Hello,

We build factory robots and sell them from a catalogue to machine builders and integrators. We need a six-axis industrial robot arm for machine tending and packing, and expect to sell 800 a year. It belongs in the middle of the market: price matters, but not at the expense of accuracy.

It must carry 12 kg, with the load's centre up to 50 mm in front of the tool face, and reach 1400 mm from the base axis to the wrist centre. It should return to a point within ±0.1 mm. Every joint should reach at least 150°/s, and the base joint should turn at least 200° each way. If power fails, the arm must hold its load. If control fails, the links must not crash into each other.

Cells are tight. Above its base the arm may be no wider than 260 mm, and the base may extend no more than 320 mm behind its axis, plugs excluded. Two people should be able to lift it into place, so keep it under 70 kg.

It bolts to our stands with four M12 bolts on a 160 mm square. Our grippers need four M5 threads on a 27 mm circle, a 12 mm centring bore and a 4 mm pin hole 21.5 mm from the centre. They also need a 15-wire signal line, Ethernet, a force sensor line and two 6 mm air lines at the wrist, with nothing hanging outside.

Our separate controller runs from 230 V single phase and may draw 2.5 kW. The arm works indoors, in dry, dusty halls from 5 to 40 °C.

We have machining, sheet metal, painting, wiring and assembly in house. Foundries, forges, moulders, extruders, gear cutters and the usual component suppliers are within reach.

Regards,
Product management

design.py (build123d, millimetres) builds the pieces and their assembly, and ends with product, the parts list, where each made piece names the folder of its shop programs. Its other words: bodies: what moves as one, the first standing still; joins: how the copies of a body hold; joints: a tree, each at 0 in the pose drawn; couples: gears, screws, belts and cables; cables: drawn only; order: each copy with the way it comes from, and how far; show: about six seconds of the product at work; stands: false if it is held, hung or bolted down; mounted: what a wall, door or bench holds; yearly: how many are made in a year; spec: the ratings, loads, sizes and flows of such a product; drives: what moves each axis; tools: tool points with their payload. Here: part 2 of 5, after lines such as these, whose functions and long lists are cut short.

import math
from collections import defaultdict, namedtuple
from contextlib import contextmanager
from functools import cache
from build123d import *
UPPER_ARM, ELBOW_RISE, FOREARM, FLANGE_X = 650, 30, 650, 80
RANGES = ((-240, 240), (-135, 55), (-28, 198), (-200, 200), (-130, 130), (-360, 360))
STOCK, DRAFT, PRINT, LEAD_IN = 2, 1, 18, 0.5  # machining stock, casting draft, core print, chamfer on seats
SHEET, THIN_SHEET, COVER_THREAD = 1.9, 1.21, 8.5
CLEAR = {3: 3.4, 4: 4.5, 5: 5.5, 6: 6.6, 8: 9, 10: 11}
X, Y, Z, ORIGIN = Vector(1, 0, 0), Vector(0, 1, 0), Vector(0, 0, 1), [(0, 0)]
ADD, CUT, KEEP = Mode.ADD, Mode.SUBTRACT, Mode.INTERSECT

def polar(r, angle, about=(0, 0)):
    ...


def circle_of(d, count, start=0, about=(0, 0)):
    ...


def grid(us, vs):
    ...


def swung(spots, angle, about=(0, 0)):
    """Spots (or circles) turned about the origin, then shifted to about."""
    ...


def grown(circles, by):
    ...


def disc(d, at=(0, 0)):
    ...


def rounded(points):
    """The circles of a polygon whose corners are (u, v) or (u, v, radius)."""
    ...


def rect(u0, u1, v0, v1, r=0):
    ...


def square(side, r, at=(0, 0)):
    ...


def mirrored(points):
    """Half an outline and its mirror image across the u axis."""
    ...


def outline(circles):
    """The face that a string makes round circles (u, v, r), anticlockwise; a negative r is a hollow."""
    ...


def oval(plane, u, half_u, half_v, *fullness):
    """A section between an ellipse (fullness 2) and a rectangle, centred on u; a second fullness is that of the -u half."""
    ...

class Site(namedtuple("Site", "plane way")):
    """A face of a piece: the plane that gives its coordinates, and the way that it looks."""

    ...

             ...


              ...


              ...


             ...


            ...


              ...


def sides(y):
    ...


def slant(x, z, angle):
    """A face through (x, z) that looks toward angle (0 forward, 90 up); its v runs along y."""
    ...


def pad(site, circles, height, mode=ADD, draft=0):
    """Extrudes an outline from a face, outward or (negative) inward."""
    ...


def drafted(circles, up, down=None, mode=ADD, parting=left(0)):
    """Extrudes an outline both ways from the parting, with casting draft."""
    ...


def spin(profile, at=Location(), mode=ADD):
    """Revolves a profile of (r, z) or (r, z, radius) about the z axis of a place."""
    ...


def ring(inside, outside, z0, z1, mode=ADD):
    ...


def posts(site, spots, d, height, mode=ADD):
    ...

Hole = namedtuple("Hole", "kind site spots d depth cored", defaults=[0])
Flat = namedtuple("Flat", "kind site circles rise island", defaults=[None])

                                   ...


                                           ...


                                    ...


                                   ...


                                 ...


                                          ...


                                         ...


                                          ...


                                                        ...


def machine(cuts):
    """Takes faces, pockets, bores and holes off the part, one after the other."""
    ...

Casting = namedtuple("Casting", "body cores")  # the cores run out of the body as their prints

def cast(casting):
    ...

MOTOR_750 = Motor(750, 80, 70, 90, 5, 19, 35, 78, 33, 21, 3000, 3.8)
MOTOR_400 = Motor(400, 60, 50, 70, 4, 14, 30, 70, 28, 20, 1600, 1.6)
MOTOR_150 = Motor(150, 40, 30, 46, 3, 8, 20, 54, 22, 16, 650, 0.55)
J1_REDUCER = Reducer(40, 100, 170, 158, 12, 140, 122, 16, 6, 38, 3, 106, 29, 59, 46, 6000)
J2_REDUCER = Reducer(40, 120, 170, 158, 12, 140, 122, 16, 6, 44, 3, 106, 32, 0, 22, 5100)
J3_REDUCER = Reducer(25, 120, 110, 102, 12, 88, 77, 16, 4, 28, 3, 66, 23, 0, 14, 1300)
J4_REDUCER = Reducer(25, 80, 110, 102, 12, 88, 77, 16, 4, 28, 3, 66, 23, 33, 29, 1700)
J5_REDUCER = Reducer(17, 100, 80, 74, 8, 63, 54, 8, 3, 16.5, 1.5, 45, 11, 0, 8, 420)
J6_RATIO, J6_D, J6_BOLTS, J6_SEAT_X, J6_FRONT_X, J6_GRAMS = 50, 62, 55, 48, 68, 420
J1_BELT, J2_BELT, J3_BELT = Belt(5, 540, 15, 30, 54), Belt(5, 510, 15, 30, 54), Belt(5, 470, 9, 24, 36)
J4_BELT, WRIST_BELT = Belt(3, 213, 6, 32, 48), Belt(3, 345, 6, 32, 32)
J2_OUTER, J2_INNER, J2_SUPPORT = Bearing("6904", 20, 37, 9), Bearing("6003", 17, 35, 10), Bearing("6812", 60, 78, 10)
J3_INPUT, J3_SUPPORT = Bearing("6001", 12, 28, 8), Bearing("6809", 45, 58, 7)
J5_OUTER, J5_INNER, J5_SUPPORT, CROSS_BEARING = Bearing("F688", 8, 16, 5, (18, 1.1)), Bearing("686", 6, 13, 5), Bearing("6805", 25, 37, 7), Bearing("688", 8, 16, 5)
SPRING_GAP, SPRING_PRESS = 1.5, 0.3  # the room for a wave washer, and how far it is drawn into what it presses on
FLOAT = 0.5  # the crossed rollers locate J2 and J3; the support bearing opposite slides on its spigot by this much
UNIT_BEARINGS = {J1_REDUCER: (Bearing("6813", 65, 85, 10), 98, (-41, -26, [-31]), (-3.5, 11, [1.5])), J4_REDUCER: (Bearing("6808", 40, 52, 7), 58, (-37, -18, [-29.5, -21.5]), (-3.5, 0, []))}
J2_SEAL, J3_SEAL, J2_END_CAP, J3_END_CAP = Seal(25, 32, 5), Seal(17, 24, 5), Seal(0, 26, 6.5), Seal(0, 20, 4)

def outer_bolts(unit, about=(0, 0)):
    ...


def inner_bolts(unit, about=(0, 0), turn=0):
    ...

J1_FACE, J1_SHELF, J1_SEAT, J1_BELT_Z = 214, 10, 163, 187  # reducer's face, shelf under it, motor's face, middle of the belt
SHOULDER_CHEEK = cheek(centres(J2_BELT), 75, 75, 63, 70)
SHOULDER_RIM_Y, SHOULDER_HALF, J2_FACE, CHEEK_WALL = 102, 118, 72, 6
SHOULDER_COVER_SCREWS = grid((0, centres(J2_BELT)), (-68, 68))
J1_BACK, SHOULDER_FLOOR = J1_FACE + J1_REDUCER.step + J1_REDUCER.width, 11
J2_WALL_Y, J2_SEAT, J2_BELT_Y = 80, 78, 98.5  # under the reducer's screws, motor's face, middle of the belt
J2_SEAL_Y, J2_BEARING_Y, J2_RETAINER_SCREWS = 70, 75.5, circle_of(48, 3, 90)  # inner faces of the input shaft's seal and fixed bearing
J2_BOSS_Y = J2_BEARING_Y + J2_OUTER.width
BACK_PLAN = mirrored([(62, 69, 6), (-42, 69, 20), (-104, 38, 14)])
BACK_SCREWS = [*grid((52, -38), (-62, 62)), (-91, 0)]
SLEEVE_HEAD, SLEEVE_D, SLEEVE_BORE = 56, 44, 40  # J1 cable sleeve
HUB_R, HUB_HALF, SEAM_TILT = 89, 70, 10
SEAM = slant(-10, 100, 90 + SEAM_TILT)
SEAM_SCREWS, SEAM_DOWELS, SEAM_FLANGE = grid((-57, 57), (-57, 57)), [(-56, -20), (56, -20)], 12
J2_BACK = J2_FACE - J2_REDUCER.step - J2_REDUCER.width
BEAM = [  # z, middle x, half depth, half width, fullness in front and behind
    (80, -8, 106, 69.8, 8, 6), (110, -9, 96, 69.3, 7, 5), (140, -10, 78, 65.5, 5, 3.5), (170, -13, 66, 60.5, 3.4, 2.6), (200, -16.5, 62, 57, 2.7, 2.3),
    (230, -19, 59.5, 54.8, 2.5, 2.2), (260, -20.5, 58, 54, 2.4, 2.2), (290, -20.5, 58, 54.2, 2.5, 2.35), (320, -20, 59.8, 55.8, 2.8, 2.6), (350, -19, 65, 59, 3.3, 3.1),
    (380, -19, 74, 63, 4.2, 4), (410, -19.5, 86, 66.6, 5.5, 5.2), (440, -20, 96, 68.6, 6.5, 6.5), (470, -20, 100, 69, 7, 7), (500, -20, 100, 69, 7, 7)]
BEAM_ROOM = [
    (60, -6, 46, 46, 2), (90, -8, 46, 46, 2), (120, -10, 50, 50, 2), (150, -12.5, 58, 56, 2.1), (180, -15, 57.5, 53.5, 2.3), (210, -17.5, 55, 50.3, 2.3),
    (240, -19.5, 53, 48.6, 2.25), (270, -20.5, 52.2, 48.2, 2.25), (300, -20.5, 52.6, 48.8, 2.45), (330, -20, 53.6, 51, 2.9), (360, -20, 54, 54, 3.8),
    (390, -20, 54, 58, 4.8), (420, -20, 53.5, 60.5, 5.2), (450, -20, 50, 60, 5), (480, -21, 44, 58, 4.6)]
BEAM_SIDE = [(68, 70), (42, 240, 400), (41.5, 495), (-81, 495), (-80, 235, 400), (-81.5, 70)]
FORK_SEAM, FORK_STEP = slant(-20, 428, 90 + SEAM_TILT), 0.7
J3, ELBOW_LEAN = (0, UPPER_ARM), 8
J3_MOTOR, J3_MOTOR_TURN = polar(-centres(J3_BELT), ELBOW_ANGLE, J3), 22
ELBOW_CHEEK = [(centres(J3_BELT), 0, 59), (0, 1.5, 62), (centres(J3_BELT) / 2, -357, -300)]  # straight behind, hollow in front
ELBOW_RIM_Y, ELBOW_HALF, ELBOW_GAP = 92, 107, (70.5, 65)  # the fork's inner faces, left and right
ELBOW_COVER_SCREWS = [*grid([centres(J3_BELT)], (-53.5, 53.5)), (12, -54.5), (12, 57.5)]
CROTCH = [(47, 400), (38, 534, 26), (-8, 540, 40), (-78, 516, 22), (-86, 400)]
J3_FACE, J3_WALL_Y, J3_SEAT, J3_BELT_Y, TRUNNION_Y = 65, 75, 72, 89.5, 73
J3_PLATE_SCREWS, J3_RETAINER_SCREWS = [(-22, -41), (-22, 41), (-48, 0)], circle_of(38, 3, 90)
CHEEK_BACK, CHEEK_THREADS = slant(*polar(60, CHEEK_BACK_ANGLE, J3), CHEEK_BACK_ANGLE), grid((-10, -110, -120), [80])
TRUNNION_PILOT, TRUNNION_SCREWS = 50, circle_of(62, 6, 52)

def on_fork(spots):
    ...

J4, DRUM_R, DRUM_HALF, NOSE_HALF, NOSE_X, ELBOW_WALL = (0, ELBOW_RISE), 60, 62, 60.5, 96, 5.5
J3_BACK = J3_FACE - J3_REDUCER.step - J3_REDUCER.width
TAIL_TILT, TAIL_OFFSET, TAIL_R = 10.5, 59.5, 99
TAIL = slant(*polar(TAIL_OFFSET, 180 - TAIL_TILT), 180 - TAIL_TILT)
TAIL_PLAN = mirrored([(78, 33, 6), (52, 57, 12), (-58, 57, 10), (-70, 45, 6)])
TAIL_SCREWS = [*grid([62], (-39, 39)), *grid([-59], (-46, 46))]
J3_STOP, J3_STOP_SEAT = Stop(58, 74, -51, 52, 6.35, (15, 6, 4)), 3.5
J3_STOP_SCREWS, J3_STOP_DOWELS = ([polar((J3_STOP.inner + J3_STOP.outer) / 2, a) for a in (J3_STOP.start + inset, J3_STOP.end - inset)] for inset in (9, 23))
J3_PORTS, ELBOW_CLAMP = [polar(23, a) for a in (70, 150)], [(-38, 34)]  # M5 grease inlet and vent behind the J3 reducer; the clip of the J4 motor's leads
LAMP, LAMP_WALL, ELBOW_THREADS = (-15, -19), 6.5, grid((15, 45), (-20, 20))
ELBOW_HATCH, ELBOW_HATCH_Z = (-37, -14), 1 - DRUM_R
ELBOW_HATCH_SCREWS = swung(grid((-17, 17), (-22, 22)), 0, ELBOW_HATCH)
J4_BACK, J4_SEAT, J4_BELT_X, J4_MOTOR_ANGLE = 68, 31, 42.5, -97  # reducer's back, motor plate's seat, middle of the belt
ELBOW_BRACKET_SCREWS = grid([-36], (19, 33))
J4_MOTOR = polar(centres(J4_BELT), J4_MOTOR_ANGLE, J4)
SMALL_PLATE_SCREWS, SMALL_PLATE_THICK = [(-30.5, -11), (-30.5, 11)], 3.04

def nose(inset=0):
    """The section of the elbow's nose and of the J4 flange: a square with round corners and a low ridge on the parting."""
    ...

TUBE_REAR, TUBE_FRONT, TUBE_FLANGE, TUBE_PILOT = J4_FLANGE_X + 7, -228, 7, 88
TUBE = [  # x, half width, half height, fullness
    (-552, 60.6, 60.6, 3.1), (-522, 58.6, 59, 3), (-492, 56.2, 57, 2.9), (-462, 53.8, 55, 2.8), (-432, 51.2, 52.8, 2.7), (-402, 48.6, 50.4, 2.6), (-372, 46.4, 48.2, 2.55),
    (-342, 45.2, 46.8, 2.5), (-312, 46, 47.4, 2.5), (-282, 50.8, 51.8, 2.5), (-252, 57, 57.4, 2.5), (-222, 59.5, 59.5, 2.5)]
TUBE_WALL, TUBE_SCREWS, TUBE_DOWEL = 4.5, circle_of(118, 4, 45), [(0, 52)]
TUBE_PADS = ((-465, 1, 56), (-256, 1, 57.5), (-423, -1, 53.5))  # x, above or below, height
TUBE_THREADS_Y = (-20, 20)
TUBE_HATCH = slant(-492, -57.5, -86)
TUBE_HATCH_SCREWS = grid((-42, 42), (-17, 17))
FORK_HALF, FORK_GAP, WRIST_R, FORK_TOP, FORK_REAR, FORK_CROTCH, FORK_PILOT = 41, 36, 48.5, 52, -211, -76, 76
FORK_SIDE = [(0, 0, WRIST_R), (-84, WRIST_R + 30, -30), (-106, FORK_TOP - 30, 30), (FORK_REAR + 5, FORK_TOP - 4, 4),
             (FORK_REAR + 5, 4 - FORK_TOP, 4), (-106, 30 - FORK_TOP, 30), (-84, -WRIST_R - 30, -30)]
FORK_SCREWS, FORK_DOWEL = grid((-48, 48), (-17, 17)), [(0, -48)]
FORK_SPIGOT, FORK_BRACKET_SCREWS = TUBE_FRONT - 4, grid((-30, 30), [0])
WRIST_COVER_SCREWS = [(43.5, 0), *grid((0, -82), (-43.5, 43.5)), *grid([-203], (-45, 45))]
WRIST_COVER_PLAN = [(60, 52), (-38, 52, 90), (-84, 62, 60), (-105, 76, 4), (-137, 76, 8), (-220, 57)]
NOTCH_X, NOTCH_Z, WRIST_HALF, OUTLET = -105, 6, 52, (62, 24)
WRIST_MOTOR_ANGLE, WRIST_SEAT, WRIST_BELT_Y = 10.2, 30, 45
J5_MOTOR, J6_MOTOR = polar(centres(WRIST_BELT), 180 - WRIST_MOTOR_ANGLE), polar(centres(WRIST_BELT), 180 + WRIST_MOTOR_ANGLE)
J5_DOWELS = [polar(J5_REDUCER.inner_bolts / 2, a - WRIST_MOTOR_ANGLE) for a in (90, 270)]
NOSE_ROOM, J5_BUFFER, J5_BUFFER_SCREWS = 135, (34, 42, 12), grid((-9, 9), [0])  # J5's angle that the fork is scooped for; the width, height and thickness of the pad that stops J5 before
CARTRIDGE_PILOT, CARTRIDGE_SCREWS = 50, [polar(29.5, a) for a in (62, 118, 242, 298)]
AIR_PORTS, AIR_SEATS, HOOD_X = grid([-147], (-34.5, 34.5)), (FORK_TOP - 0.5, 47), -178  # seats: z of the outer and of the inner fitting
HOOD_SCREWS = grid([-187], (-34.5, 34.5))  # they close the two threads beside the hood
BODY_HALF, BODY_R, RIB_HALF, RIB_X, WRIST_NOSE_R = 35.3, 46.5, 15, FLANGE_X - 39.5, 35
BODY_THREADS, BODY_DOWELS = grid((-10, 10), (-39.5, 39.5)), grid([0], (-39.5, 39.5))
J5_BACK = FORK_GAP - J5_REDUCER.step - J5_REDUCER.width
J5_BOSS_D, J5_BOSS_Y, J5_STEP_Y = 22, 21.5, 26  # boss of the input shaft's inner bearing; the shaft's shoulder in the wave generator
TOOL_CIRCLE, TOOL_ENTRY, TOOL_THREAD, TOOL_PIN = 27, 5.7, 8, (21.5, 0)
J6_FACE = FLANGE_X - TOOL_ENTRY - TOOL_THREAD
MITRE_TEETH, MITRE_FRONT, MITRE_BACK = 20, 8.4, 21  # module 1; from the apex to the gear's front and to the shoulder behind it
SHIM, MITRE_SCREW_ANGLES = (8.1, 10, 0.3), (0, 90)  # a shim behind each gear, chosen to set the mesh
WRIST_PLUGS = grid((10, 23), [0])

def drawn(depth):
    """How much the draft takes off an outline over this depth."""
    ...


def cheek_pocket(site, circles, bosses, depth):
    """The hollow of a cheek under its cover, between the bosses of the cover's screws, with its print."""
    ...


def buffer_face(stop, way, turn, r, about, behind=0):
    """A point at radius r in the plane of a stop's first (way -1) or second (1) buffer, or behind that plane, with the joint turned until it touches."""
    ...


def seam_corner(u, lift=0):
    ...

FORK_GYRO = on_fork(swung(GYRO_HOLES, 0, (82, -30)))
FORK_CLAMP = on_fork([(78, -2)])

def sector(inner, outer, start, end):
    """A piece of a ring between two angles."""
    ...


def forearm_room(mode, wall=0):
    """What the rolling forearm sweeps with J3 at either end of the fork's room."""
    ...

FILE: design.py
@cache
def upper_arm_casting():
    rim, side_outline = ELBOW_RIM_Y + STOCK, on_fork(ELBOW_CHEEK)
    with BuildPart() as body:
        for step, (low, high) in ((0, (-400, 0)), (FORK_STEP, (-5, 200))):  # the fork stands back a little from the beam, which leaves a line
            with BuildPart() as length:
                loft([oval(top(z).plane, x, depth - step, width - step, *fullness) for z, x, depth, width, *fullness in BEAM])
                drafted(rounded([(x - math.copysign(step, x), *rest) for x, *rest in BEAM_SIDE]), HUB_HALF + 2, mode=KEEP)
                pad(FORK_SEAM.up(low), square(400, 0), high - low, KEEP)
        drafted(rounded([seam_corner(90, -STOCK - 1.3), (77, 520), (-101, 520), seam_corner(-90, -STOCK - 1.3)]), HUB_HALF + 2, mode=KEEP)
        for u, v in SEAM_SCREWS:  # pockets of the four screws
            corner = [(u - math.copysign(11, u), v - math.copysign(10.5, v), 10), (u - math.copysign(12.5, u), 2 * v), (2 * u, 2 * v), (2 * u, v - math.copysign(10.5, v))]
            pad(SEAM.up(SEAM_FLANGE + STOCK), rounded(corner), 150, CUT)
        drafted(grown(side_outline, drawn(rim)), rim)
    with BuildPart() as gap:
        window = rounded([(64, 447, 3), (84, UPPER_ARM + 82, 60), (-84, UPPER_ARM + 82, 60), (-106, 466, 3)])
        drafted(window, *ELBOW_GAP)
        forearm_room(ADD)  # a shallow hollow in the right cheek
        drafted(window, rim, mode=KEEP)
        with BuildPart(mode=CUT) as crotch:
            pad(left(rim), rounded(CROTCH), -2 * rim)
            for x, z, angle, r in ((42, 448, 103, 105), (-82, 472, 77, 70)):  # scoops that the forearm swings into
                posts(slant(x, z, angle), [(math.copysign(r, x), 0)], 2 * r, 110, CUT)
            forearm_room(CUT)
        posts(left(J3_FACE - STOCK), [J3], J3_REDUCER.inner + 2, 8, CUT)
        lug = [buffer_face(J3_STOP, way, RANGES[2][way > 0], r, J3) for way, r in ((-1, J3_STOP.inner - 2), (-1, J3_STOP.outer + 10), (1, J3_STOP.outer + 10), (1, J3_STOP.inner - 2))]
        pad(left(DRUM_HALF + 1.5), rounded(lug), 8, CUT)  # square to the J3 stop's buffers
    with BuildPart() as core:
        loft([oval(top(z).plane, *row) for z, *row in BEAM_ROOM])
        drafted(rounded([seam_corner(90, -PRINT - STOCK), (77, 520), (-101, 520), seam_corner(-90, -PRINT - STOCK)]), HUB_HALF + 2, mode=KEEP)
        pad(left(52), rounded([(24, 470), (12, 525, 10), (-8, 532, 30), (-64, 510, 10), (-70, 470)]), -108)  # under the crotch
        forearm_room(CUT, 5)
        posts(left(51), [J3_MOTOR], 114, 23, CUT)
        pad(left(J3_WALL_Y + 4), swung(square(MOTOR_400.side + 7, 9, (0, -1.5)), J3_MOTOR_TURN, J3_MOTOR), -J3_WALL_Y - TRUNNION_Y - 8)
        pad(right(50), on_fork([(-8, 0, 42)]), TRUNNION_Y + 4 - 50)
        for side, floor in zip(sides(rim), (J3_WALL_Y, TRUNNION_Y)):
            add(cheek_pocket(side, side_outline, on_fork(ELBOW_COVER_SCREWS), rim - floor - 1.5))
        posts(right(TRUNNION_Y), FORK_GYRO + FORK_CLAMP, 12, 2 + STOCK, CUT)
        posts(left(J3_WALL_Y + 2), [J3], J3_REDUCER.cup - 2 * STOCK, J3_FACE - STOCK - J3_WALL_Y - 2)
    return Casting(body.part, [gap.part, core.part])


UPPER_ARM_CUTS = [
    faced(left(ELBOW_RIM_Y), -88, 62, 426, UPPER_ARM + 62),
    bored(left(J3_WALL_Y + 2), J3, J3_REDUCER.inner + 2, 2, J3_REDUCER.cup - 2 * STOCK),
    seat(left(J3_WALL_Y), J3, J3_REDUCER.cup, J3_WALL_Y - J3_FACE + STOCK, J3_REDUCER.cup - 2 * STOCK),
    Flat("back face", right(-J3_FACE), disc(J3_REDUCER.inner + 4, J3), STOCK + 1),
    pocket(left(J3_SEAT), on_fork([(8, 0, 40), (-21.5, 39.6, 9), (-10.5, 0, 45.3), (-21.5, -39.6, 9)]), 5),
    drilled(left(J3_WALL_Y), inner_bolts(J3_REDUCER, J3), CLEAR[4], J3_WALL_Y - J3_FACE),
    tapped(left(J3_SEAT), on_fork(J3_PLATE_SCREWS), 4, 17),
    tapped(left(ELBOW_RIM_Y), on_fork(ELBOW_COVER_SCREWS), 4, COVER_THREAD),
    faced(right(ELBOW_RIM_Y), -88, 62, 426, UPPER_ARM + 62),
    bored(right(TRUNNION_Y + 2), J3, 74, 2),
    seat(right(TRUNNION_Y), J3, TRUNNION_PILOT, TRUNNION_Y - ELBOW_GAP[1]),
    tapped_through(right(TRUNNION_Y), swung(TRUNNION_SCREWS, 0, J3), 4, TRUNNION_Y - ELBOW_GAP[1]),
    sunk(right(TRUNNION_Y + 3 + STOCK), FORK_GYRO + FORK_CLAMP, 14, STOCK + 1),
    tapped(right(TRUNNION_Y + 2), FORK_GYRO, 3, 6.5),
    tapped(right(TRUNNION_Y + 2), FORK_CLAMP, 4, 6.5),
    tapped(right(ELBOW_RIM_Y), on_fork(ELBOW_COVER_SCREWS), 4, COVER_THREAD),
    *[pocket(side, rounded([(*seam_corner(sign * u, SEAM_FLANGE + lift), 3) for u, lift in ((45.5, 0), (85, 0), (85, 12), (45.5, 12))]), 25) for side in sides(47.5) for sign in (1, -1)]]  # seats of the four screws
UPPER_ARM_FOOT = [
    faced(SEAM.flipped(), -80, 80, -HUB_HALF - 3, HUB_HALF + 3),
    drilled(SEAM.flipped(), SEAM_SCREWS, CLEAR[10], SEAM_FLANGE),
    Hole("ream in a jig", SEAM.flipped(), SEAM_DOWELS, 8.03, 9)]
UPPER_ARM_THREADS = [tapped_through(CHEEK_BACK, CHEEK_THREADS, 4, 7.5)]  # for accessories; they go through the 6 mm wall


def make_upper_arm():
    with BuildPart() as part:
        cast(upper_arm_casting())
        machine(UPPER_ARM_CUTS + UPPER_ARM_FOOT + UPPER_ARM_THREADS)
    return part.part


def tail_corner(u, lift=0):
    point = TAIL.point((u, 0), lift)
    return point.X, point.Z


@cache
def elbow_casting():
    roof, tip, wall = ELBOW_RISE + NOSE_HALF, NOSE_X + STOCK + 1, ELBOW_WALL
    with BuildPart() as body:
        pad(front(-90), swung(nose(), 0, J4), tip + 91)
        drafted([(0, 0, DRUM_R + 1), (74, -22, 6), (60, 40, 10), (-90, 61, 0), (-90, -DRUM_R - 1, 0)], DRUM_HALF + STOCK, DRUM_HALF)
        drafted(disc(2 * DRUM_R + 1.6), DRUM_HALF + STOCK, DRUM_HALF)
        extrude(left(40).plane * sector(50, J3_STOP.outer, J3_STOP.start - 5, J3_STOP.end + 5), DRUM_HALF + STOCK - 40, dir=Y)
        drafted(rounded([(tip, -80), (tip, 110), tail_corner(105, STOCK + 1), tail_corner(-85, STOCK + 1)]), DRUM_HALF + 4, mode=KEEP)
        for x, _ in ELBOW_THREADS[::2]:
            drafted(rect(x - 6, x + 6, roof - 2, roof + 1 + STOCK, 1), 26)
    with BuildPart() as core:
        pad(front(-90), swung(nose(wall), 0, J4), J4_BACK - 8 + 90)
        pad(right(DRUM_HALF - wall - 1), [(0, 0, DRUM_R - wall), (56, -21, 5.5), (50, 30, 10), (-90, 50, 0), (-90, wall - DRUM_R + 2, 0)], wall + 1 - DRUM_HALF - J3_BACK + 7)
        pad(left(J3_BACK - 7), [(0, 0, DRUM_R + 1), (62, -10, 14), (48, 48, 10), (-100, 56, 0), (-100, -60, 0)], 50, CUT)
        drafted(rounded([(tip, -80), (tip, 110), tail_corner(105, PRINT), tail_corner(-85, PRINT)]), DRUM_HALF + 4, mode=KEEP)
        posts(TAIL.up(PRINT), TAIL_SCREWS, 14, -PRINT - 14, CUT)
        posts(top(roof), ELBOW_THREADS, 12, -12, CUT)
        posts(top(roof), [LAMP], 22, -0.5 - LAMP_WALL, CUT)
        posts(right(DRUM_HALF), ORIGIN, J3_SUPPORT.outside + 14, -11, CUT)
        pad(front(J4_SEAT - STOCK), rounded([(-60, -36), (-28, -36, 4), (-28, 40, 4), (-60, 40)]), 10 + STOCK, CUT)  # rib for the J4 motor and the harness's bracket
        posts(left(J3_BACK - 7), ORIGIN, J3_END_CAP.outside + 10, -3, CUT)
        hole, cup, boss, way = J3_SUPPORT.outside / 2 - 5, J3_REDUCER.outer / 2 - STOCK, J3_INPUT.outside / 2 + 7, J3_END_CAP.outside / 2 - STOCK
        spin([(0, -DRUM_HALF - PRINT), (hole - 1, -DRUM_HALF - PRINT), (hole, -DRUM_HALF), (hole, 0), (way, 0), (way, J3_BACK + 7 + STOCK), (boss, J3_BACK + 7 + STOCK),
              (boss, J3_BACK + STOCK), (cup, J3_BACK + STOCK, 3), (cup, DRUM_HALF + STOCK), (cup - 1, DRUM_HALF + PRINT), (0, DRUM_HALF + PRINT)], left(0).at())
        cup, hole = J4_REDUCER.outer / 2 - STOCK, UNIT_BEARINGS[J4_REDUCER][1] / 2 + STOCK
        spin([(0, 50), (26, 50), (26, J4_BACK - 9), (hole, J4_BACK - 9), (hole, J4_BACK + STOCK), (cup, J4_BACK + STOCK, 3), (cup, tip + PRINT), (0, tip + PRINT + 4)], front(0).at(J4))
    return Casting(body.part, [core.part])


ELBOW_CUTS = [
    faced(left(DRUM_HALF), -80, 82, -DRUM_R - 2, 66),
    seat(left(DRUM_HALF), (0, 0), J3_REDUCER.outer + 0.04, DRUM_HALF - J3_BACK - 7, J3_REDUCER.outer - 2 * STOCK),
    pocket(left(J3_BACK), disc(J3_REDUCER.outer + 0.04), 7, disc(J3_INPUT.outside + 10)),
    seat(left(J3_BACK + 7), (0, 0), J3_INPUT.outside + 0.02, J3_INPUT.width + SPRING_GAP, J3_END_CAP.outside - 2 * STOCK),
    seat(left(J3_BACK + 7 - J3_INPUT.width - SPRING_GAP), (0, 0), J3_END_CAP.outside, J3_END_CAP.width, J3_END_CAP.outside - 2 * STOCK),
    tapped_through(left(J3_BACK), J3_PORTS, 5, 7),
    tapped_through(left(J3_BACK), outer_bolts(J3_REDUCER), 4, 8),
    tapped(left(DRUM_HALF), J3_STOP_SCREWS, 5, 9.5),
    reamed(left(DRUM_HALF), J3_STOP_DOWELS, 8, 8.5),
    bored(right(DRUM_HALF + 1), (0, 0), J3_SUPPORT.outside + 4, 2, J3_SUPPORT.outside - 10),
    seat(right(DRUM_HALF - 1), (0, 0), J3_SUPPORT.outside - 0.02, J3_SUPPORT.width, J3_SUPPORT.outside - 10),
    bored(right(DRUM_HALF - 1 - J3_SUPPORT.width), (0, 0), J3_SUPPORT.outside - 4, 4, J3_SUPPORT.outside - 10),
    tapped_through(right(DRUM_HALF), ELBOW_CLAMP, 4, ELBOW_WALL + 1),
    faced(front(NOSE_X), -62, 62, ELBOW_RISE - 62, ELBOW_RISE + 62),
    seat(front(NOSE_X), J4, J4_REDUCER.outer + 0.04, NOSE_X - J4_BACK, J4_REDUCER.outer - 2 * STOCK),
    bored(front(J4_BACK + STOCK + 1), J4, J4_REDUCER.outer - 2, STOCK + 1, UNIT_BEARINGS[J4_REDUCER][1] + 2 * STOCK),
    tapped(front(J4_BACK), outer_bolts(J4_REDUCER, J4), 4, 9.5),
    pocket(rear(J4_SEAT), rect(-47, -20, -39, 46, 10)),
    tapped_through(rear(J4_SEAT), swung(SMALL_PLATE_SCREWS, J4_MOTOR_ANGLE + 90, J4_MOTOR) + ELBOW_BRACKET_SCREWS, 4, 10),
    faced(TAIL, -76, 86, -66, 66),
    tapped(TAIL, TAIL_SCREWS, 4, COVER_THREAD),
    faced(top(ELBOW_RISE + NOSE_HALF + 1), 8, 52, -27, 27),
    tapped(top(ELBOW_RISE + NOSE_HALF + 1), ELBOW_THREADS, 4, 8),
    sunk(top(ELBOW_RISE + NOSE_HALF + 2), [LAMP], 16, 2.5),
    drilled(top(ELBOW_RISE + NOSE_HALF), [LAMP], 12.2, LAMP_WALL + 0.5),
    pocket(under(ELBOW_HATCH_Z), rect(ELBOW_HATCH[0] - 24, ELBOW_HATCH[0] + 24, ELBOW_HATCH[1] - 29, ELBOW_HATCH[1] + 29, 5)),
    bored(under(ELBOW_HATCH_Z), ELBOW_HATCH, 32, 8),
    tapped_through(under(ELBOW_HATCH_Z), ELBOW_HATCH_SCREWS, 4, 7)]


def make_elbow():
    with BuildPart() as part:
        cast(elbow_casting())
        machine(ELBOW_CUTS)
    return part.part

@cache
def forearm_casting():
    ends = (TUBE_REAR - STOCK - 1, TUBE_FRONT + STOCK + 1)
    with BuildPart() as body:
        loft([oval(front(x).plane, 0, *row) for x, *row in TUBE])
        drafted(rect(*ends, -70, 70), 70, mode=KEEP)
        for u, v in TUBE_SCREWS:  # long pockets of the four screws
            su, sv = math.copysign(1, u), math.copysign(1, v)
            corner = [(u - 7 * su, v - 7.5 * sv, 6.5), (2 * u, v - 6.5 * sv), (2 * u, 2 * v), (u - 7 * su, 2 * v)]
            pad(front(TUBE_REAR + TUBE_FLANGE + STOCK), rounded(corner), 230, CUT)
        for x, sign, height in TUBE_PADS:
            drafted(rect(x - 6, x + 6, sign * 44, sign * (height + STOCK), 2), 26)
        drafted(rounded([(p.X, p.Z) for p in (TUBE_HATCH.point((u, 0), lift) for u, lift in ((-50, STOCK), (50, STOCK), (50, -8), (-50, -8)))]), 24)
    with BuildPart() as core:
        loft([oval(front(x).plane, 0, w - TUBE_WALL, h - TUBE_WALL, n) for x, w, h, n in TUBE])
        pad(front(TUBE_REAR + 9), square(130, 0), TUBE_FRONT - 14 - TUBE_REAR - 9, KEEP)
        for u, v in TUBE_SCREWS:
            su, sv = math.copysign(1, u), math.copysign(1, v)
            pad(front(TUBE_REAR), rounded([(u - 11.5 * su, v - 12 * sv, 11), (2 * u, v - 12 * sv), (2 * u, 2 * v), (u - 11.5 * su, 2 * v)]), 230, CUT)
        posts(front(TUBE_REAR), TUBE_SCREWS, 30, 22, CUT)
        for x, sign, height in TUBE_PADS:
            posts(top(sign * height), grid([x], TUBE_THREADS_Y), 11, -sign * 13, CUT)
        pad(TUBE_HATCH, rect(-50, 50, -24, 24, 5), -8, CUT)
        for x, way, d in ((TUBE_REAR, rear, TUBE_PILOT), (TUBE_FRONT, front, FORK_PILOT)):
            spin([(0, -18), (d / 2 - STOCK, -18), (d / 2 - STOCK, PRINT + STOCK), (0, PRINT + STOCK + 4)], way(x).at())
    return Casting(body.part, [core.part])


FOREARM_CUTS = [
    faced(rear(TUBE_REAR), -62, 62, -63, 63),
    seat(rear(TUBE_REAR), (0, 0), TUBE_PILOT, 10, TUBE_PILOT - 2 * STOCK),
    drilled(rear(TUBE_REAR), TUBE_SCREWS, CLEAR[6], TUBE_FLANGE),
    Hole("ream", rear(TUBE_REAR), TUBE_DOWEL, 4.03, 5),
    faced(front(TUBE_FRONT), -61, 61, -60, 60),
    seat(front(TUBE_FRONT), (0, 0), FORK_PILOT, 6, FORK_PILOT - 2 * STOCK),
    tapped_through(front(TUBE_FRONT), FORK_SCREWS, 6, 15),
    reamed(front(TUBE_FRONT), FORK_DOWEL, 4, 6),
    *[cut for x, sign, height in TUBE_PADS for site in [(top if sign > 0 else under)(sign * height)]
      for cut in (pocket(site, rect(x - 7.5, x + 7.5, -33, 33, 6.5)), tapped(site, grid([x], TUBE_THREADS_Y), 4, 8))],
    *[pocket(site, rect(TUBE_REAR + TUBE_FLANGE, TUBE_REAR + TUBE_FLANGE + 10, sign * 33.7, sign * 66, 3), 26) for site in (top(35.7), under(-35.7)) for sign in (1, -1)],  # seats of the four screws
    pocket(TUBE_HATCH, rect(-57, 54, -29, 29, 7)),
    pocket(TUBE_HATCH.up(-9), rect(-35, 35, -16, 16, 8), 9),
    tapped_through(TUBE_HATCH, TUBE_HATCH_SCREWS, 4, 8)]


def make_forearm():
    with BuildPart() as part:
        cast(forearm_casting())
        machine(FOREARM_CUTS)
    return part.part


WEB_X = J5_MOTOR[0] + SMALL_PLATE_SCREWS[0][0]


@cache
def wrist_fork_casting():
    half, parting, spigot = FORK_HALF + STOCK + 1, top(0), FORK_SPIGOT - STOCK
    with BuildPart() as body:
        pad(left(half), FORK_SIDE, -2 * half)
        with BuildPart() as blend:  # the hood on top, and the slope from the flange underneath
            loft([front(x).plane * outline(disc(2 * r, (0, z))) for x, r, z in ((HOOD_X, 52, 18), (FORK_REAR - 2, 56, 3))])
            loft([front(x).plane * outline(disc(2 * r, (0, z))) for x, r, z in ((HOOD_X + 8, 50, -1), (FORK_REAR - 3, 55, -3.5))])
            drafted(rect(-240, HOOD_X + 8, 1 - FORK_HALF, FORK_HALF - 1), 75, mode=KEEP, parting=parting)
            pad(left(half), [(HOOD_X + 1, 0, 0), (HOOD_X + 20, 0, 0), (HOOD_X + 20, 75, 0), (HOOD_X - 1, 75, 0)], -2 * half, CUT)
        drafted(rect(FORK_REAR - 6, 60, -half, half), 70, mode=KEEP, parting=parting)
        with BuildPart() as flange:
            extrude(oval(front(spigot).plane, 0, *TUBE[-1][1:]), 30, dir=X)
            drafted(rect(TUBE_FRONT - STOCK - 1, FORK_REAR + STOCK + 1, -70, 70), 70, mode=KEEP, parting=parting)
        pad(rear(TUBE_FRONT), disc(FORK_PILOT + 2 * STOCK), TUBE_FRONT - spigot + 1)
        drafted(rect(spigot - 0.7, 70, -70, 70), 80, mode=KEEP, parting=parting)
        for way in (1, -1):
            gap = rect(FORK_CROTCH + STOCK, 120, STOCK + 1 - FORK_GAP, FORK_GAP - STOCK - 1, 25)
            loft([top(0).plane * outline(gap), top(way * 60).plane * outline(grown(gap, drawn(60)))], ruled=True, mode=CUT)
            with BuildPart(mode=CUT):  # scoop for the wrist's nose
                loft([top(way * z).plane * outline(square(2 * (FORK_GAP - STOCK - 1.2 + drawn(z)), 0, (FORK_CROTCH, 0))) for z in (0, 60)], ruled=True)
                posts(slant(-4, 0, way * NOSE_ROOM).up(20), ORIGIN, 2 * WRIST_NOSE_R + 1, 110, KEEP)
    with BuildPart() as core:
        windows = [rect(WEB_X + 7, -99.5, -46, 46, 8), rect(-198, WEB_X - 7, -46, 46, 10)]
        for window in windows:
            pad(left(half), window, -2 * half)
        pad(left(26), rounded(mirrored([(-84, 20, 8), (-102, 38)])), -52)  # behind the crotch
        for side in sides(WRIST_SEAT + STOCK):
            pad(side, rect(-190, -108, -46, 46), half - WRIST_SEAT - STOCK)
            with BuildPart() as end:
                pad(side.up(half - WRIST_SEAT - STOCK - 2), rect(-198, -99.5, -46, 46, 10), PRINT)
                drafted(rect(-199, -98.5, -half - PRINT + 3, half + PRINT - 3), 60, mode=KEEP, parting=parting)
        spin([(0, -45), (FORK_PILOT / 2 - 6, -45), (FORK_PILOT / 2 - 6, PRINT + 6), (0, PRINT + 9)], rear(TUBE_FRONT).at())
        posts(rear(spigot), FORK_BRACKET_SCREWS, 11, -14, CUT)
    return Casting(body.part, [core.part])


WRIST_FORK_CUTS = [
    *[cut for side in sides(FORK_HALF) for cut in (
        pocket(side, rect(FORK_REAR, WRIST_R + 8, -FORK_TOP - 10, FORK_TOP + 10, 10), 20),
        pocket(side.up(WRIST_SEAT - FORK_HALF), rect(WEB_X - 13, WEB_X + 16, -AIR_SEATS[1], AIR_SEATS[1], 5), FORK_HALF - WRIST_SEAT),
        tapped_through(side, [s for s in WRIST_COVER_SCREWS if s[0] >= 0], 4, FORK_HALF - FORK_GAP + STOCK + 1),
        tapped(side, [s for s in WRIST_COVER_SCREWS if s[0] < 0], 4, 6.2))],
    seat(left(FORK_HALF), (0, 0), J5_OUTER.outside - 0.01, FORK_HALF - FORK_GAP + STOCK + 1),  # N7
    drilled(left(FORK_HALF), inner_bolts(J5_REDUCER, turn=-WRIST_MOTOR_ANGLE), CLEAR[3], FORK_HALF - FORK_GAP + STOCK + 1),
    Hole("ream through", left(FORK_HALF), J5_DOWELS, 3, FORK_HALF - FORK_GAP + STOCK + 1),
    tapped(left(WRIST_SEAT), swung(SMALL_PLATE_SCREWS, 0, J5_MOTOR), 4, 9.5),
    seat(right(FORK_HALF), (0, 0), CARTRIDGE_PILOT, FORK_HALF - FORK_GAP + STOCK + 1),
    sunk(right(STOCK + 1 - FORK_GAP), ORIGIN, J5_OUTER.flange[0] + 0.5, STOCK + 1 + J5_OUTER.flange[1]),
    tapped_through(right(FORK_HALF), swung(CARTRIDGE_SCREWS, WRIST_MOTOR_ANGLE), 3, FORK_HALF - FORK_GAP + STOCK + 1),
    tapped(right(WRIST_SEAT), swung(SMALL_PLATE_SCREWS, 0, J6_MOTOR), 4, 9.5),
    *[Flat("wall", site, rect(FORK_CROTCH, 90, -FORK_GAP, FORK_GAP, 18), FORK_TOP + 1) for site in (top(-0.5), under(0.5))],
    tapped_through(front(FORK_CROTCH), J5_BUFFER_SCREWS, 4, 9),
    sunk(top(AIR_SEATS[0] + 1.5), AIR_PORTS, 10, 1.5),
    drilled(top(AIR_SEATS[0]), AIR_PORTS, 6.2, 6),
    sunk(top(AIR_SEATS[0] + 8), HOOD_SCREWS, 10, 8),
    tapped_through(top(AIR_SEATS[0]), HOOD_SCREWS, 4, 6),
    pocket(rear(TUBE_FRONT), disc(140), 4 + STOCK + 1, disc(FORK_PILOT - 0.1)),
    pocket(rear(FORK_SPIGOT), disc(FORK_PILOT + 4)),
    tapped(rear(FORK_SPIGOT), FORK_BRACKET_SCREWS, 3, 7),
    drilled(rear(TUBE_FRONT), FORK_SCREWS, CLEAR[6], FORK_REAR - TUBE_FRONT),
    Hole("ream", rear(TUBE_FRONT), FORK_DOWEL, 4.03, 6)]


def make_wrist_fork():
    with BuildPart() as part:
        cast(wrist_fork_casting())
        machine(WRIST_FORK_CUTS)
    return part.part


@cache
def wrist_body_casting():
    half, tip = BODY_HALF + STOCK, FLANGE_X - 1 + STOCK
    with BuildPart() as body:
        drafted(disc(2 * BODY_R + 1), half)
        drafted([(0, 0, WRIST_R), (RIB_X + STOCK - 3, 4.5 - WRIST_R, 3), (RIB_X + STOCK - 3, WRIST_R - 4.5, 3)], RIB_HALF)
        with BuildPart() as snout:
            posts(front(20), ORIGIN, 2 * WRIST_NOSE_R, tip + 1 - 20)
            drafted(rect(0, tip + 0.7, -50, 50), 40, mode=KEEP)
    with BuildPart() as core:
        hole = J5_SUPPORT.outside / 2 - 3
        spin([(0, -half - PRINT), (hole - 1, -half - PRINT), (hole, -half), (hole, 11 - BODY_HALF), (BODY_R - 8, 11 - BODY_HALF, 6), (BODY_R - 8, J5_BACK - 9, 6), (hole + 3, J5_BACK - 9),
              (hole - 1, J5_BACK - 4.5), (0, J5_BACK - 4.5)], left(0).at())
        spin([(0, 0), (13, 0), (13, J6_SEAT_X + STOCK), (J6_D / 2 - STOCK, J6_SEAT_X + STOCK, 3), (J6_D / 2 - STOCK, tip + PRINT), (0, tip + PRINT + 3)], front(0).at())
    with BuildPart() as reducer_core:
        cup, boss = J5_REDUCER.outer / 2 - STOCK, J5_BOSS_D / 2 + STOCK
        spin([(0, J5_BOSS_Y + STOCK), (boss, J5_BOSS_Y + STOCK), (boss, J5_BACK + STOCK), (cup, J5_BACK + STOCK, 3), (cup, half), (cup - 1, half + PRINT), (0, half + PRINT)], left(0).at())
    return Casting(body.part, [core.part, reducer_core.part])


WRIST_BODY_CUTS = [
    *[faced(side, -BODY_R - 2, BODY_R + 2, -BODY_R - 2, BODY_R + 2) for side in sides(BODY_HALF)],
    seat(left(BODY_HALF), (0, 0), J5_REDUCER.outer + 0.03, BODY_HALF - J5_BOSS_Y, J5_REDUCER.outer - 2 * STOCK),
    pocket(left(J5_BACK), disc(J5_REDUCER.outer + 0.03), J5_BOSS_Y - J5_BACK, disc(J5_BOSS_D)),
    seat(left(J5_BOSS_Y), (0, 0), J5_INNER.outside, J5_INNER.width),
    drilled(left(J5_BOSS_Y - J5_INNER.width), ORIGIN, J5_INNER.outside - 2.5, 3),
    tapped(left(J5_BACK), outer_bolts(J5_REDUCER), 3, 6),
    seat(right(BODY_HALF), (0, 0), J5_SUPPORT.outside, J5_SUPPORT.width + 0.3, J5_SUPPORT.outside - 6),
    faced(front(FLANGE_X - 1), -37, 37, -37, 37),
    seat(front(FLANGE_X - 1), (0, 0), J6_D + 0.03, FLANGE_X - 1 - J6_SEAT_X, J6_D - 2 * STOCK),
    bored(front(J6_SEAT_X + STOCK + 1), (0, 0), J6_D - 2, STOCK + 1, 26),
    bored(front(J6_SEAT_X), (0, 0), 45, 5, 26),
    tapped(front(J6_SEAT_X), circle_of(J6_BOLTS, 6, 30), 3, 6),
    *[pocket(front(RIB_X), rect(-RIB_HALF - 5, RIB_HALF + 5, sign * (WRIST_NOSE_R + 1), sign * (WRIST_R + 7), 4.5)) for sign in (1, -1)],
    tapped(front(RIB_X), BODY_THREADS, 3, 7),
    Hole("ream in a jig", front(RIB_X), BODY_DOWELS, 3, 5),
    sunk(under(-WRIST_R - 1), WRIST_PLUGS, 11, 3),
    tapped(under(2 - WRIST_R), WRIST_PLUGS, 5, 7.5),
    drilled(under(2 - WRIST_R), WRIST_PLUGS, 3, 16)]  # grease inlet and outlet of the mitre gears


def make_wrist_body():
    with BuildPart() as part:
        cast(wrist_body_casting())
        machine(WRIST_BODY_CUTS)
    return part.part


# ================================================================ moulded covers: the rim lies on z = 0
COVER_WALL, COVER_DRAFT, COVER_FLOOR, SCREW_WELL = 2.5, 1.5, 3, 8.4
Shell = namedtuple("Shell", "skin room screws floor")  # the skin with its screw wells, and the room under it


def shell(form, screws, wall=COVER_WALL, open_toward=None, floor=COVER_FLOOR):
    """A cover from its form; open_toward gives for each screw the way in which its well breaks out of the side."""
    wells = [[(*spot, SCREW_WELL / 2)] + ([(*polar(14, way, spot), SCREW_WELL / 2 + 1)] if way is not None else []) for spot, way in zip(screws, open_toward or [None] * len(screws))]

    def sink(by, z):
        for well in wells:
            loft([top(z).plane * outline(grown(well, by)), top(50).plane * outline(grown(well, by + 0.9))], ruled=True, mode=CUT)

    with BuildPart() as skin:
        add(form(0))
        sink(0, floor)
    with BuildPart() as room:
        add(form(wall))
        sink(wall - 0.4, -1)
    return Shell(skin.part, room.part, screws, floor)


def mould(cover):
    add(cover.skin)
    add(cover.room, mode=CUT)
    posts(top(0), cover.screws, CLEAR[4], cover.floor, CUT)


def crowned(circles, height, band, wall):
    """A shallow lid: a short skirt, a round edge and a wide, gentle slope up to the flat top."""
    with BuildPart() as lid:
        pad(top(0), grown(circles, -wall), height - 3 - wall, draft=COVER_DRAFT)
        extrude(lid.faces().sort_by(Axis.Z)[-1], 3, taper=math.degrees(math.atan(band / 3)))
        fillet(lid.edges().filter_by_position(Axis.Z, height - 3.01 - wall, height - 2.99 - wall), 7 - wall)
        fillet(lid.faces().sort_by(Axis.Z)[-1].edges(), 60)
    return lid.part


@cache
def shoulder_cover_shell():
    return shell(lambda wall: crowned(SHOULDER_CHEEK, SHOULDER_HALF - SHOULDER_RIM_Y, 20, wall), SHOULDER_COVER_SCREWS)


@cache
def right_elbow_cover_shell():
    return shell(lambda wall: crowned(ELBOW_CHEEK, ELBOW_HALF - ELBOW_RIM_Y, 14, wall), ELBOW_COVER_SCREWS, open_toward=[math.copysign(90, v) for _, v in ELBOW_COVER_SCREWS])


def left_elbow_cover_shell():
    skin, room, screws, floor = right_elbow_cover_shell()
    return Shell(mirror(skin, Plane.XZ), mirror(room, Plane.XZ), [(u, -v) for u, v in screws], floor)


def centre_cover_form(wall):
    with BuildPart() as form:
        pad(top(0), grown(rounded(BACK_PLAN), -wall), 45, draft=COVER_DRAFT)
        pad(left(80), grown(rounded([(90, -10, 3), (90, 5, 3), (10, 25, 200), (-53, 38, 12), (-125, -10, 3)]), -wall), -160, KEEP)
        pad(front(-120), grown(rounded([(-80, -10, 3), (80, -10, 3), (80, 14, 3), (42, 40, 30), (-42, 40, 30), (-80, 14, 3)]), -wall), 220, KEEP)
    return form.part


@cache
def centre_cover_shell():
    return shell(centre_cover_form, BACK_SCREWS, open_toward=[math.copysign(90, v) if v else 180 for _, v in BACK_SCREWS])


def tail_cover_form(wall):
    with BuildPart() as form:
        pad(top(0), grown(rounded(TAIL_PLAN), -wall), 45, draft=COVER_DRAFT)
        r = TAIL_R - wall
        spin([(0, -58 + wall), (r - 7, -58 + wall), (r, -47 + wall / 2, 14), (r, 47 - wall / 2, 14), (r - 7, 58 - wall), (0, 58 - wall)], left(0).at((0, -TAIL_OFFSET)), KEEP)
    return form.part


@cache
def tail_cover_shell():
    return shell(tail_cover_form, TAIL_SCREWS, open_toward=[math.degrees(math.atan2(math.copysign(1, v), math.copysign(1, u))) for u, v in TAIL_SCREWS])


WRIST_COVER_WALL, WRIST_COVER_FLOOR = 2, 5
OUTLET_BODY, OUTLET_WINDOW, OUTLET_SCREWS = (10.7, 19.3), (11.4, 20), 12.5  # D-sub shell size E, IEC 60807


def wrist_cover_form(wall):
    """Drawn as the left one: its y is the fork's -z, so the notch lies at -y."""
    low = WRIST_HALF - FORK_HALF
    with BuildPart() as form:
        pad(top(0), grown(FORK_SIDE, -wall), 45, draft=COVER_DRAFT)
        plan = [(x, y - FORK_HALF, *(r or [3])) for x, y, *r in WRIST_COVER_PLAN]
        pad(left(60), grown(rounded([*plan, (plan[-1][0], -10, 3), (plan[0][0], -10, 3)]), -wall), -120, KEEP)
        pad(front(-220), grown(rounded([(-60, -10, 3), (60, -10, 3), (60, 4, 3), (38, 36, 4), (-38, 36, 4), (-60, 4, 3)]), -wall), 290, KEEP)
        notch = rect(NOTCH_X, 80, -80, -NOTCH_Z, 3)
        loft([top(low - 0.01 - wall).plane * outline(grown(notch, wall)), top(45).plane * outline(grown(notch, wall + drawn(45 - low + wall)))], ruled=True, mode=CUT)
    return form.part


@cache
def wrist_cover_shell():
    plain = shell(wrist_cover_form, WRIST_COVER_SCREWS, WRIST_COVER_WALL, [math.copysign(90, v) if v else 0 for _, v in WRIST_COVER_SCREWS], WRIST_COVER_FLOOR)
    with BuildPart() as notched:  # the rear wall passes over the heads of the fork's screws
        add(plain.room)
        for y, z in FORK_SCREWS[2:]:
            pad(front(FORK_REAR - 2), rounded([(z - 6.5, 0), (z + 6.5, 0), (z + 6, y + 6 - FORK_HALF, 5.5), (z - 6, y + 6 - FORK_HALF, 5.5)]), 9)
    return plain._replace(room=notched.part)


def outlet_window(mode, behind=WRIST_COVER_WALL + 2, length=WRIST_COVER_WALL + 4):
    """The window and the two screw holes of a user outlet, in the notch's rear wall."""
    wall, (u, v) = front(NOTCH_X - behind), (-OUTLET[1], OUTLET[0] - FORK_HALF)
    pad(wall, rect(u - OUTLET_WINDOW[1] / 2, u + OUTLET_WINDOW[1] / 2, v - OUTLET_WINDOW[0] / 2, v + OUTLET_WINDOW[0] / 2, 1.5), length, mode)
    posts(wall, grid((u - OUTLET_SCREWS, u + OUTLET_SCREWS), [v]), CLEAR[3], length, mode)


def make_shoulder_cover():
    with BuildPart() as part:
        mould(shoulder_cover_shell())
    return part.part


def make_right_elbow_cover():
    with BuildPart() as part:
        mould(right_elbow_cover_shell())
    return part.part


def make_left_elbow_cover():
    with BuildPart() as part:
        mould(right_elbow_cover_shell())
        mirror(about=Plane.XZ, mode=Mode.REPLACE)
    return part.part


def make_centre_cover():
    with BuildPart() as part:
        mould(centre_cover_shell())
    return part.part


def make_tail_cover():
    with BuildPart() as part:
        mould(tail_cover_shell())
    return part.part


def make_wrist_cover():
    with BuildPart() as part:
        mould(wrist_cover_shell())
        outlet_window(CUT)
    return part.part


# ================================================================ turned pieces: the axis is z
Turned = namedtuple("Turned", "start outside inside cuts grooves", defaults=[(), (), ()])  # steps of (diameter, z of its end); grooves outside: root diameter, z from and to
FLAT_DEPTH, FIT = 0.5, 0.01  # flats under set screws; what a bearing's journal is over size
GENERATOR_PRESS = 0.035  # what a wave generator's seat is over size, r6 on J2 and s6 on J3: the fit holds its thrust


def stepped(start, steps, way):
    """The profile of a row of steps with its outer corners chamfered; way is 1 outside and -1 in a bore."""
    points, radii = [], [d / 2 for d, _ in steps]
    for k, (r, z0, z1) in enumerate(zip(radii, [start] + [z for _, z in steps], [z for _, z in steps])):
        for z, toward, other in ((z0, 1, radii[k - 1] if k else None), (z1, -1, radii[k + 1] if k + 1 < len(steps) else None)):
            rise = 9 if other is None else way * (r - other)
            c = min(LEAD_IN, 0.6 * rise, 0.3 * (z1 - z0))
            points += [(r - way * c, z), (r, z + toward * c)][::toward] if rise > 0 else [(r, z)]
    return points


def turn(piece):
    outside = stepped(piece.start, piece.outside, 1)
    inside = stepped(piece.start, piece.inside, -1) if piece.inside else [(0, piece.start), (0, outside[-1][1])]
    spin(outside + inside[::-1])
    for root, z0, z1 in piece.grooves:
        ring(root, root + 4, z0, z1, CUT)


def radial(angle, r):
    """The face that touches a round piece at that angle; its u runs along the axis."""
    c, s = polar(1, angle)
    return Site(Plane((r * c, r * s, 0), (0, 0, 1), (c, s, 0)), Vector(c, s, 0))


def flats(d, z, angles):
    return [pocket(radial(angle, d / 2 - FLAT_DEPTH), rect(z - 2.75, z + 2.75, -d / 2 - 2, d / 2 + 2, 2.2), 1) for angle in angles]


def keyseat(d, z, key):
    """DIN 6885 A, toward +x."""
    width, length = key
    return Flat("keyseat", radial(0, d / 2 - 0.6 * width), [(z - (length - width) / 2, 0, width / 2), (z + (length - width) / 2, 0, width / 2)], width)


# A pulley's z = 0 is the middle of its belt; the flange lies below and the hub above. A nose below the flange (diameter, length) bears on the fixed bearing's inner ring.
Pulley = namedtuple("Pulley", "belt teeth bore hub hub_length screw key nose", defaults=[0, None])
Groove = namedtuple("Groove", "cord radius depth flank tip flange rim")  # cord over the tips; root radius, depth, flank angle and tip radius; the flange's thickness and height
GROOVE = {5: Groove(0.57, 1.65, 2.2, 6, 0.48, 1.2, 2.5), 3: Groove(0.38, 0.95, 1.28, 15, 0.3, 0.8, 1.5)}  # HTD 5M and 3M, ISO 13050
CAP_TOP, TRUNNION_TOP, CARTRIDGE_TOP, BELT_CHANNEL = J3_WALL_Y + 4, TRUNNION_Y + 4, FORK_HALF + 3, 38


def to_flange(belt):
    return belt.width / 2 + 0.5 + GROOVE[belt.pitch].flange


LARGE_MOTOR_PULLEY = Pulley(J2_BELT, J2_BELT.small, MOTOR_750.shaft, 36, 7, (5, 8))
J1_PULLEY = Pulley(J1_BELT, J1_BELT.large, J1_REDUCER.shaft, 76, 7, (5, 8))
J2_PULLEY = Pulley(J2_BELT, J2_BELT.large, 19, 44, 7, (5, 10), 6, (25, J2_BELT_Y - to_flange(J2_BELT) - J2_BOSS_Y))
J3_MOTOR_PULLEY = Pulley(J3_BELT, J3_BELT.small, MOTOR_400.shaft, 28, 7.5, (4, 6))
J3_PULLEY = Pulley(J3_BELT, J3_BELT.large, 11, 28, 7.5, (4, 8), 4, (17, J3_BELT_Y - to_flange(J3_BELT) - CAP_TOP))
J4_PULLEY = Pulley(J4_BELT, J4_BELT.large, J4_REDUCER.shaft, 40, 6, (3, 4))
SMALL_PULLEY = Pulley(WRIST_BELT, WRIST_BELT.small, MOTOR_150.shaft, 10.4, 0.5, (3, 6))  # the wrist covers leave no room for a hub: its set screws lie at the roots of two grooves
SET_SCREW_ANGLES = (90, 180)


def tip_r(pitch, teeth):
    return pitch * teeth / (2 * math.pi) - GROOVE[pitch].cord


def pulley_span(pulley):
    """z of the flange's or nose's back, of the teeth's end, of the hub's end and of the set screws."""
    half = pulley.belt.width / 2 + 0.5
    return -to_flange(pulley.belt) - (pulley.nose[1] if pulley.nose else 0), half, half + pulley.hub_length, half + pulley.hub_length / 2 if pulley.hub_length > 1 else 0


def pulley_blank(pulley):
    back, half, end, screw_z = pulley_span(pulley)
    r = tip_r(pulley.belt.pitch, pulley.teeth)
    mouth = pulley.hub / 2 if screw_z else r
    nose_step = [(pulley.nose[0], -to_flange(pulley.belt))] if pulley.nose else []
    return Turned(back, [*nose_step, (2 * (r + GROOVE[pulley.belt.pitch].rim), -half), (2 * r, half), (pulley.hub, end)], [(pulley.bore + 0.02, end)],
                  [tapped_through(radial(angle, mouth), [(screw_z, 0)], pulley.screw[0], mouth - pulley.bore / 2 + 1) for angle in SET_SCREW_ANGLES])


def keyway_top(bore, width):
    return bore / 2 + 0.4 * width + 0.3


def groove_circles(pulley):
    """The tip radius, the root and the next tip radius of the groove that lies on +x."""
    form, r = GROOVE[pulley.belt.pitch], tip_r(pulley.belt.pitch, pulley.teeth)
    root = r - form.depth + form.radius
    angle = form.flank + math.degrees(math.asin((form.radius + form.tip - root * math.sin(math.radians(form.flank))) / (r - form.tip)))
    return [(*polar(r - form.tip, -angle), form.tip), (root, 0, -form.radius), (*polar(r - form.tip, angle), form.tip)]


@cache
def pulley_part(pulley):
    back, half, end, _ = pulley_span(pulley)
    r, groove = tip_r(pulley.belt.pitch, pulley.teeth), groove_circles(pulley)
    with BuildPart() as part:
        turn(pulley_blank(pulley))
        with BuildPart(mode=CUT):
            posts(top(-half), ORIGIN, 2 * r + 2, 2 * half)
            pad(top(-half), [circle for k in range(pulley.teeth) for circle in swung(groove, 360 * k / pulley.teeth)], 2 * half, CUT)
        if pulley.key:
            pad(top(back), rect(0, keyway_top(pulley.bore, pulley.key), -pulley.key / 2, pulley.key / 2), end - back, CUT)
        machine(pulley_blank(pulley).cuts)
    return part.part


def make_large_motor_pulley(): return pulley_part(LARGE_MOTOR_PULLEY)
def make_j1_pulley(): return pulley_part(J1_PULLEY)
def make_j2_pulley(): return pulley_part(J2_PULLEY)
def make_j3_motor_pulley(): return pulley_part(J3_MOTOR_PULLEY)
def make_j3_pulley(): return pulley_part(J3_PULLEY)
def make_j4_pulley(): return pulley_part(J4_PULLEY)
def make_small_pulley(): return pulley_part(SMALL_PULLEY)


def generator_span(unit):
    """z of the wave generator's back and front, from the reducer's face."""
    return -5 - 0.42 * unit.width, -5


def input_shaft(unit, face, inner_end, inner, seal, outer, outer_y, pulley, belt_y, key):
    """From the floating bearing through the wave generator, the seal and the fixed bearing to the pulley; z is the link's y. The thread in its end draws the fixed bearing on."""
    back, ahead = (face + z for z in generator_span(unit))
    _, _, end, screw_y = (belt_y + z for z in pulley_span(pulley))
    keys = ((unit.bore, (back + ahead) / 2), (pulley.bore, (belt_y - to_flange(pulley.belt) + end) / 2 - 2))
    return Turned(inner_end - inner.width, [(inner.bore + FIT, inner_end), (unit.bore + GENERATOR_PRESS, ahead), (seal.bore, outer_y), (outer.bore + FIT, outer_y + outer.width - 0.3), (pulley.bore, end)], (),
                  [*[keyseat(d, z, key) for d, z in keys], *flats(pulley.bore, screw_y, SET_SCREW_ANGLES[1:] if unit is J2_REDUCER else SET_SCREW_ANGLES), tapped(top(end), ORIGIN, key[0], 2 * key[0])]), keys


J2_KEY, J3_KEY, J3_BEARING_Y = (6, 14), (4, 10), CAP_TOP - J3_INPUT.width
J2_SHAFT, J2_KEYS = input_shaft(J2_REDUCER, J2_FACE, J2_BACK + 12, J2_INNER, J2_SEAL, J2_OUTER, J2_BEARING_Y, J2_PULLEY, J2_BELT_Y, J2_KEY)
J3_SHAFT, J3_KEYS = input_shaft(J3_REDUCER, J3_FACE, J3_BACK + 7, J3_INPUT, J3_SEAL, J3_INPUT, J3_BEARING_Y, J3_PULLEY, J3_BELT_Y, J3_KEY)
O_RING_CORD, CAP_O_RING, CAP_START = 1.5, 63, J3_FACE - 3.5
CAP_GROOVE = (J3_REDUCER.cup - 1.56 * O_RING_CORD, CAP_START + 0.9, CAP_START + 2.9)  # its O-ring seals in the circular spline's bore
J3_CAP = Turned(CAP_START, [(J3_REDUCER.cup - 0.06, J3_WALL_Y), (J3_REDUCER.inner - 2, CAP_TOP)], [(J3_SEAL.outside, CAP_START + J3_SEAL.width), (J3_SEAL.bore + 4, J3_BEARING_Y), (J3_INPUT.outside, CAP_TOP)],
                [drilled(top(CAP_TOP), inner_bolts(J3_REDUCER), CLEAR[4], CAP_TOP - J3_WALL_Y), tapped(top(CAP_TOP), J3_RETAINER_SCREWS, 3, 7)], [CAP_GROOVE])
TRUNNION = Turned(DRUM_HALF - 1 - J3_SUPPORT.width, [(J3_SUPPORT.bore - 2 * FIT, DRUM_HALF - 1 + FLOAT), (J3_SUPPORT.bore + 3, DRUM_HALF + FLOAT), (TRUNNION_PILOT - 0.06, TRUNNION_Y), (72, TRUNNION_TOP)],
                  [(38, TRUNNION_TOP)], [drilled(top(TRUNNION_TOP), TRUNNION_SCREWS, CLEAR[4], TRUNNION_TOP - TRUNNION_Y)])
CARTRIDGE = Turned(MITRE_BACK, [(J5_SUPPORT.bore - 2 * FIT, BODY_HALF - 0.3), (J5_SUPPORT.bore + 3, FORK_GAP), (CARTRIDGE_PILOT - 0.06, FORK_HALF), (68, CARTRIDGE_TOP)],
                   [(CROSS_BEARING.outside, MITRE_BACK + CROSS_BEARING.width), (CROSS_BEARING.outside - 2.5, FORK_HALF - CROSS_BEARING.width), (CROSS_BEARING.outside, CARTRIDGE_TOP)],
                   [pocket(top(FORK_HALF - 0.3), rect(-42, 42, -BELT_CHANNEL / 2, BELT_CHANNEL / 2, 6.5), 3.3), drilled(top(CARTRIDGE_TOP), CARTRIDGE_SCREWS, CLEAR[3], CARTRIDGE_TOP - FORK_HALF)])
MITRE_SCREW_Z, WRIST_SHAFT_END = MITRE_BACK - 4.5, WRIST_BELT_Y + 4

CROSS_SHAFT = Turned(MITRE_FRONT - 1.2, [(9.6, MITRE_FRONT), (CROSS_BEARING.bore, WRIST_SHAFT_END)], (), flats(8, MITRE_SCREW_Z, MITRE_SCREW_ANGLES) + flats(8, WRIST_BELT_Y, (0, 90)))  # its head holds the gear on its shim
J5_SHAFT_END = J5_BOSS_Y - J5_INNER.width + 0.3
J5_SHAFT = Turned(J5_SHAFT_END, [(J5_INNER.bore, J5_STEP_Y), (J5_REDUCER.bore, WRIST_SHAFT_END)], (), [  # it slides into the wave generator, drives it by a flat and is drawn home by a screw
    pocket(radial(0, J5_REDUCER.bore / 2 - FLAT_DEPTH), rect(J5_STEP_Y - 3, FORK_GAP - 0.5, -7, 7, 2.2), 1), *flats(8, WRIST_BELT_Y, (0, 90)), tapped(under(J5_SHAFT_END), ORIGIN, 3, 6.5)])
J1_SLEEVE = Turned(J1_BELT_Z - 14, [(SLEEVE_D, J1_BACK), (SLEEVE_HEAD + 0.08, J1_BACK + 7)], [(SLEEVE_BORE, J1_BACK + 7)])
J4_SLEEVE_HEAD, J4_FLANGE_FRONT = 33, TUBE_REAR + 3
J4_SLEEVE = Turned(J4_BELT_X - 6 - FOREARM, [(J4_REDUCER.bore - 0.8, J4_FLANGE_FRONT - 6), (J4_SLEEVE_HEAD + 0.1, J4_FLANGE_FRONT)], [(J4_REDUCER.bore - 3.8, J4_FLANGE_FRONT)])
TOOL_SCREWS, TOOL_THREADS, TOOL_PILOT, TOOL_SCREW_SEAT = circle_of(TOOL_CIRCLE, 4, 45), circle_of(TOOL_CIRCLE, 4), 14, FLANGE_X - 4.5
TOOL_DOWELS = circle_of(31, 2, 22.5)  # they clock the flange and carry its peak torque
TOOL_FLANGE = Turned(J6_FACE, [(38, FLANGE_X - TOOL_ENTRY - 2), (49, FLANGE_X - TOOL_ENTRY), (J6_D - 1, FLANGE_X)], [(TOOL_PILOT + 0.04, J6_FACE + 2.5), (6, FLANGE_X - 3), (12, FLANGE_X)], [
    sunk(top(FLANGE_X), TOOL_SCREWS, 7.5, FLANGE_X - TOOL_SCREW_SEAT), drilled(top(TOOL_SCREW_SEAT), TOOL_SCREWS, CLEAR[4], TOOL_SCREW_SEAT - J6_FACE),
    sunk(top(FLANGE_X), TOOL_THREADS, 5.5, TOOL_ENTRY), tapped_through(top(FLANGE_X - TOOL_ENTRY), TOOL_THREADS, 5, TOOL_THREAD),
    reamed(under(J6_FACE), TOOL_DOWELS, 3, 5),
    reamed(top(FLANGE_X), [TOOL_PIN], 4, 4)])


def turned_part(piece):
    with BuildPart() as part:
        turn(piece)
        machine(piece.cuts)
    return part.part


def make_j2_shaft(): return turned_part(J2_SHAFT)
def make_j3_shaft(): return turned_part(J3_SHAFT)
def make_j3_cap(): return turned_part(J3_CAP)
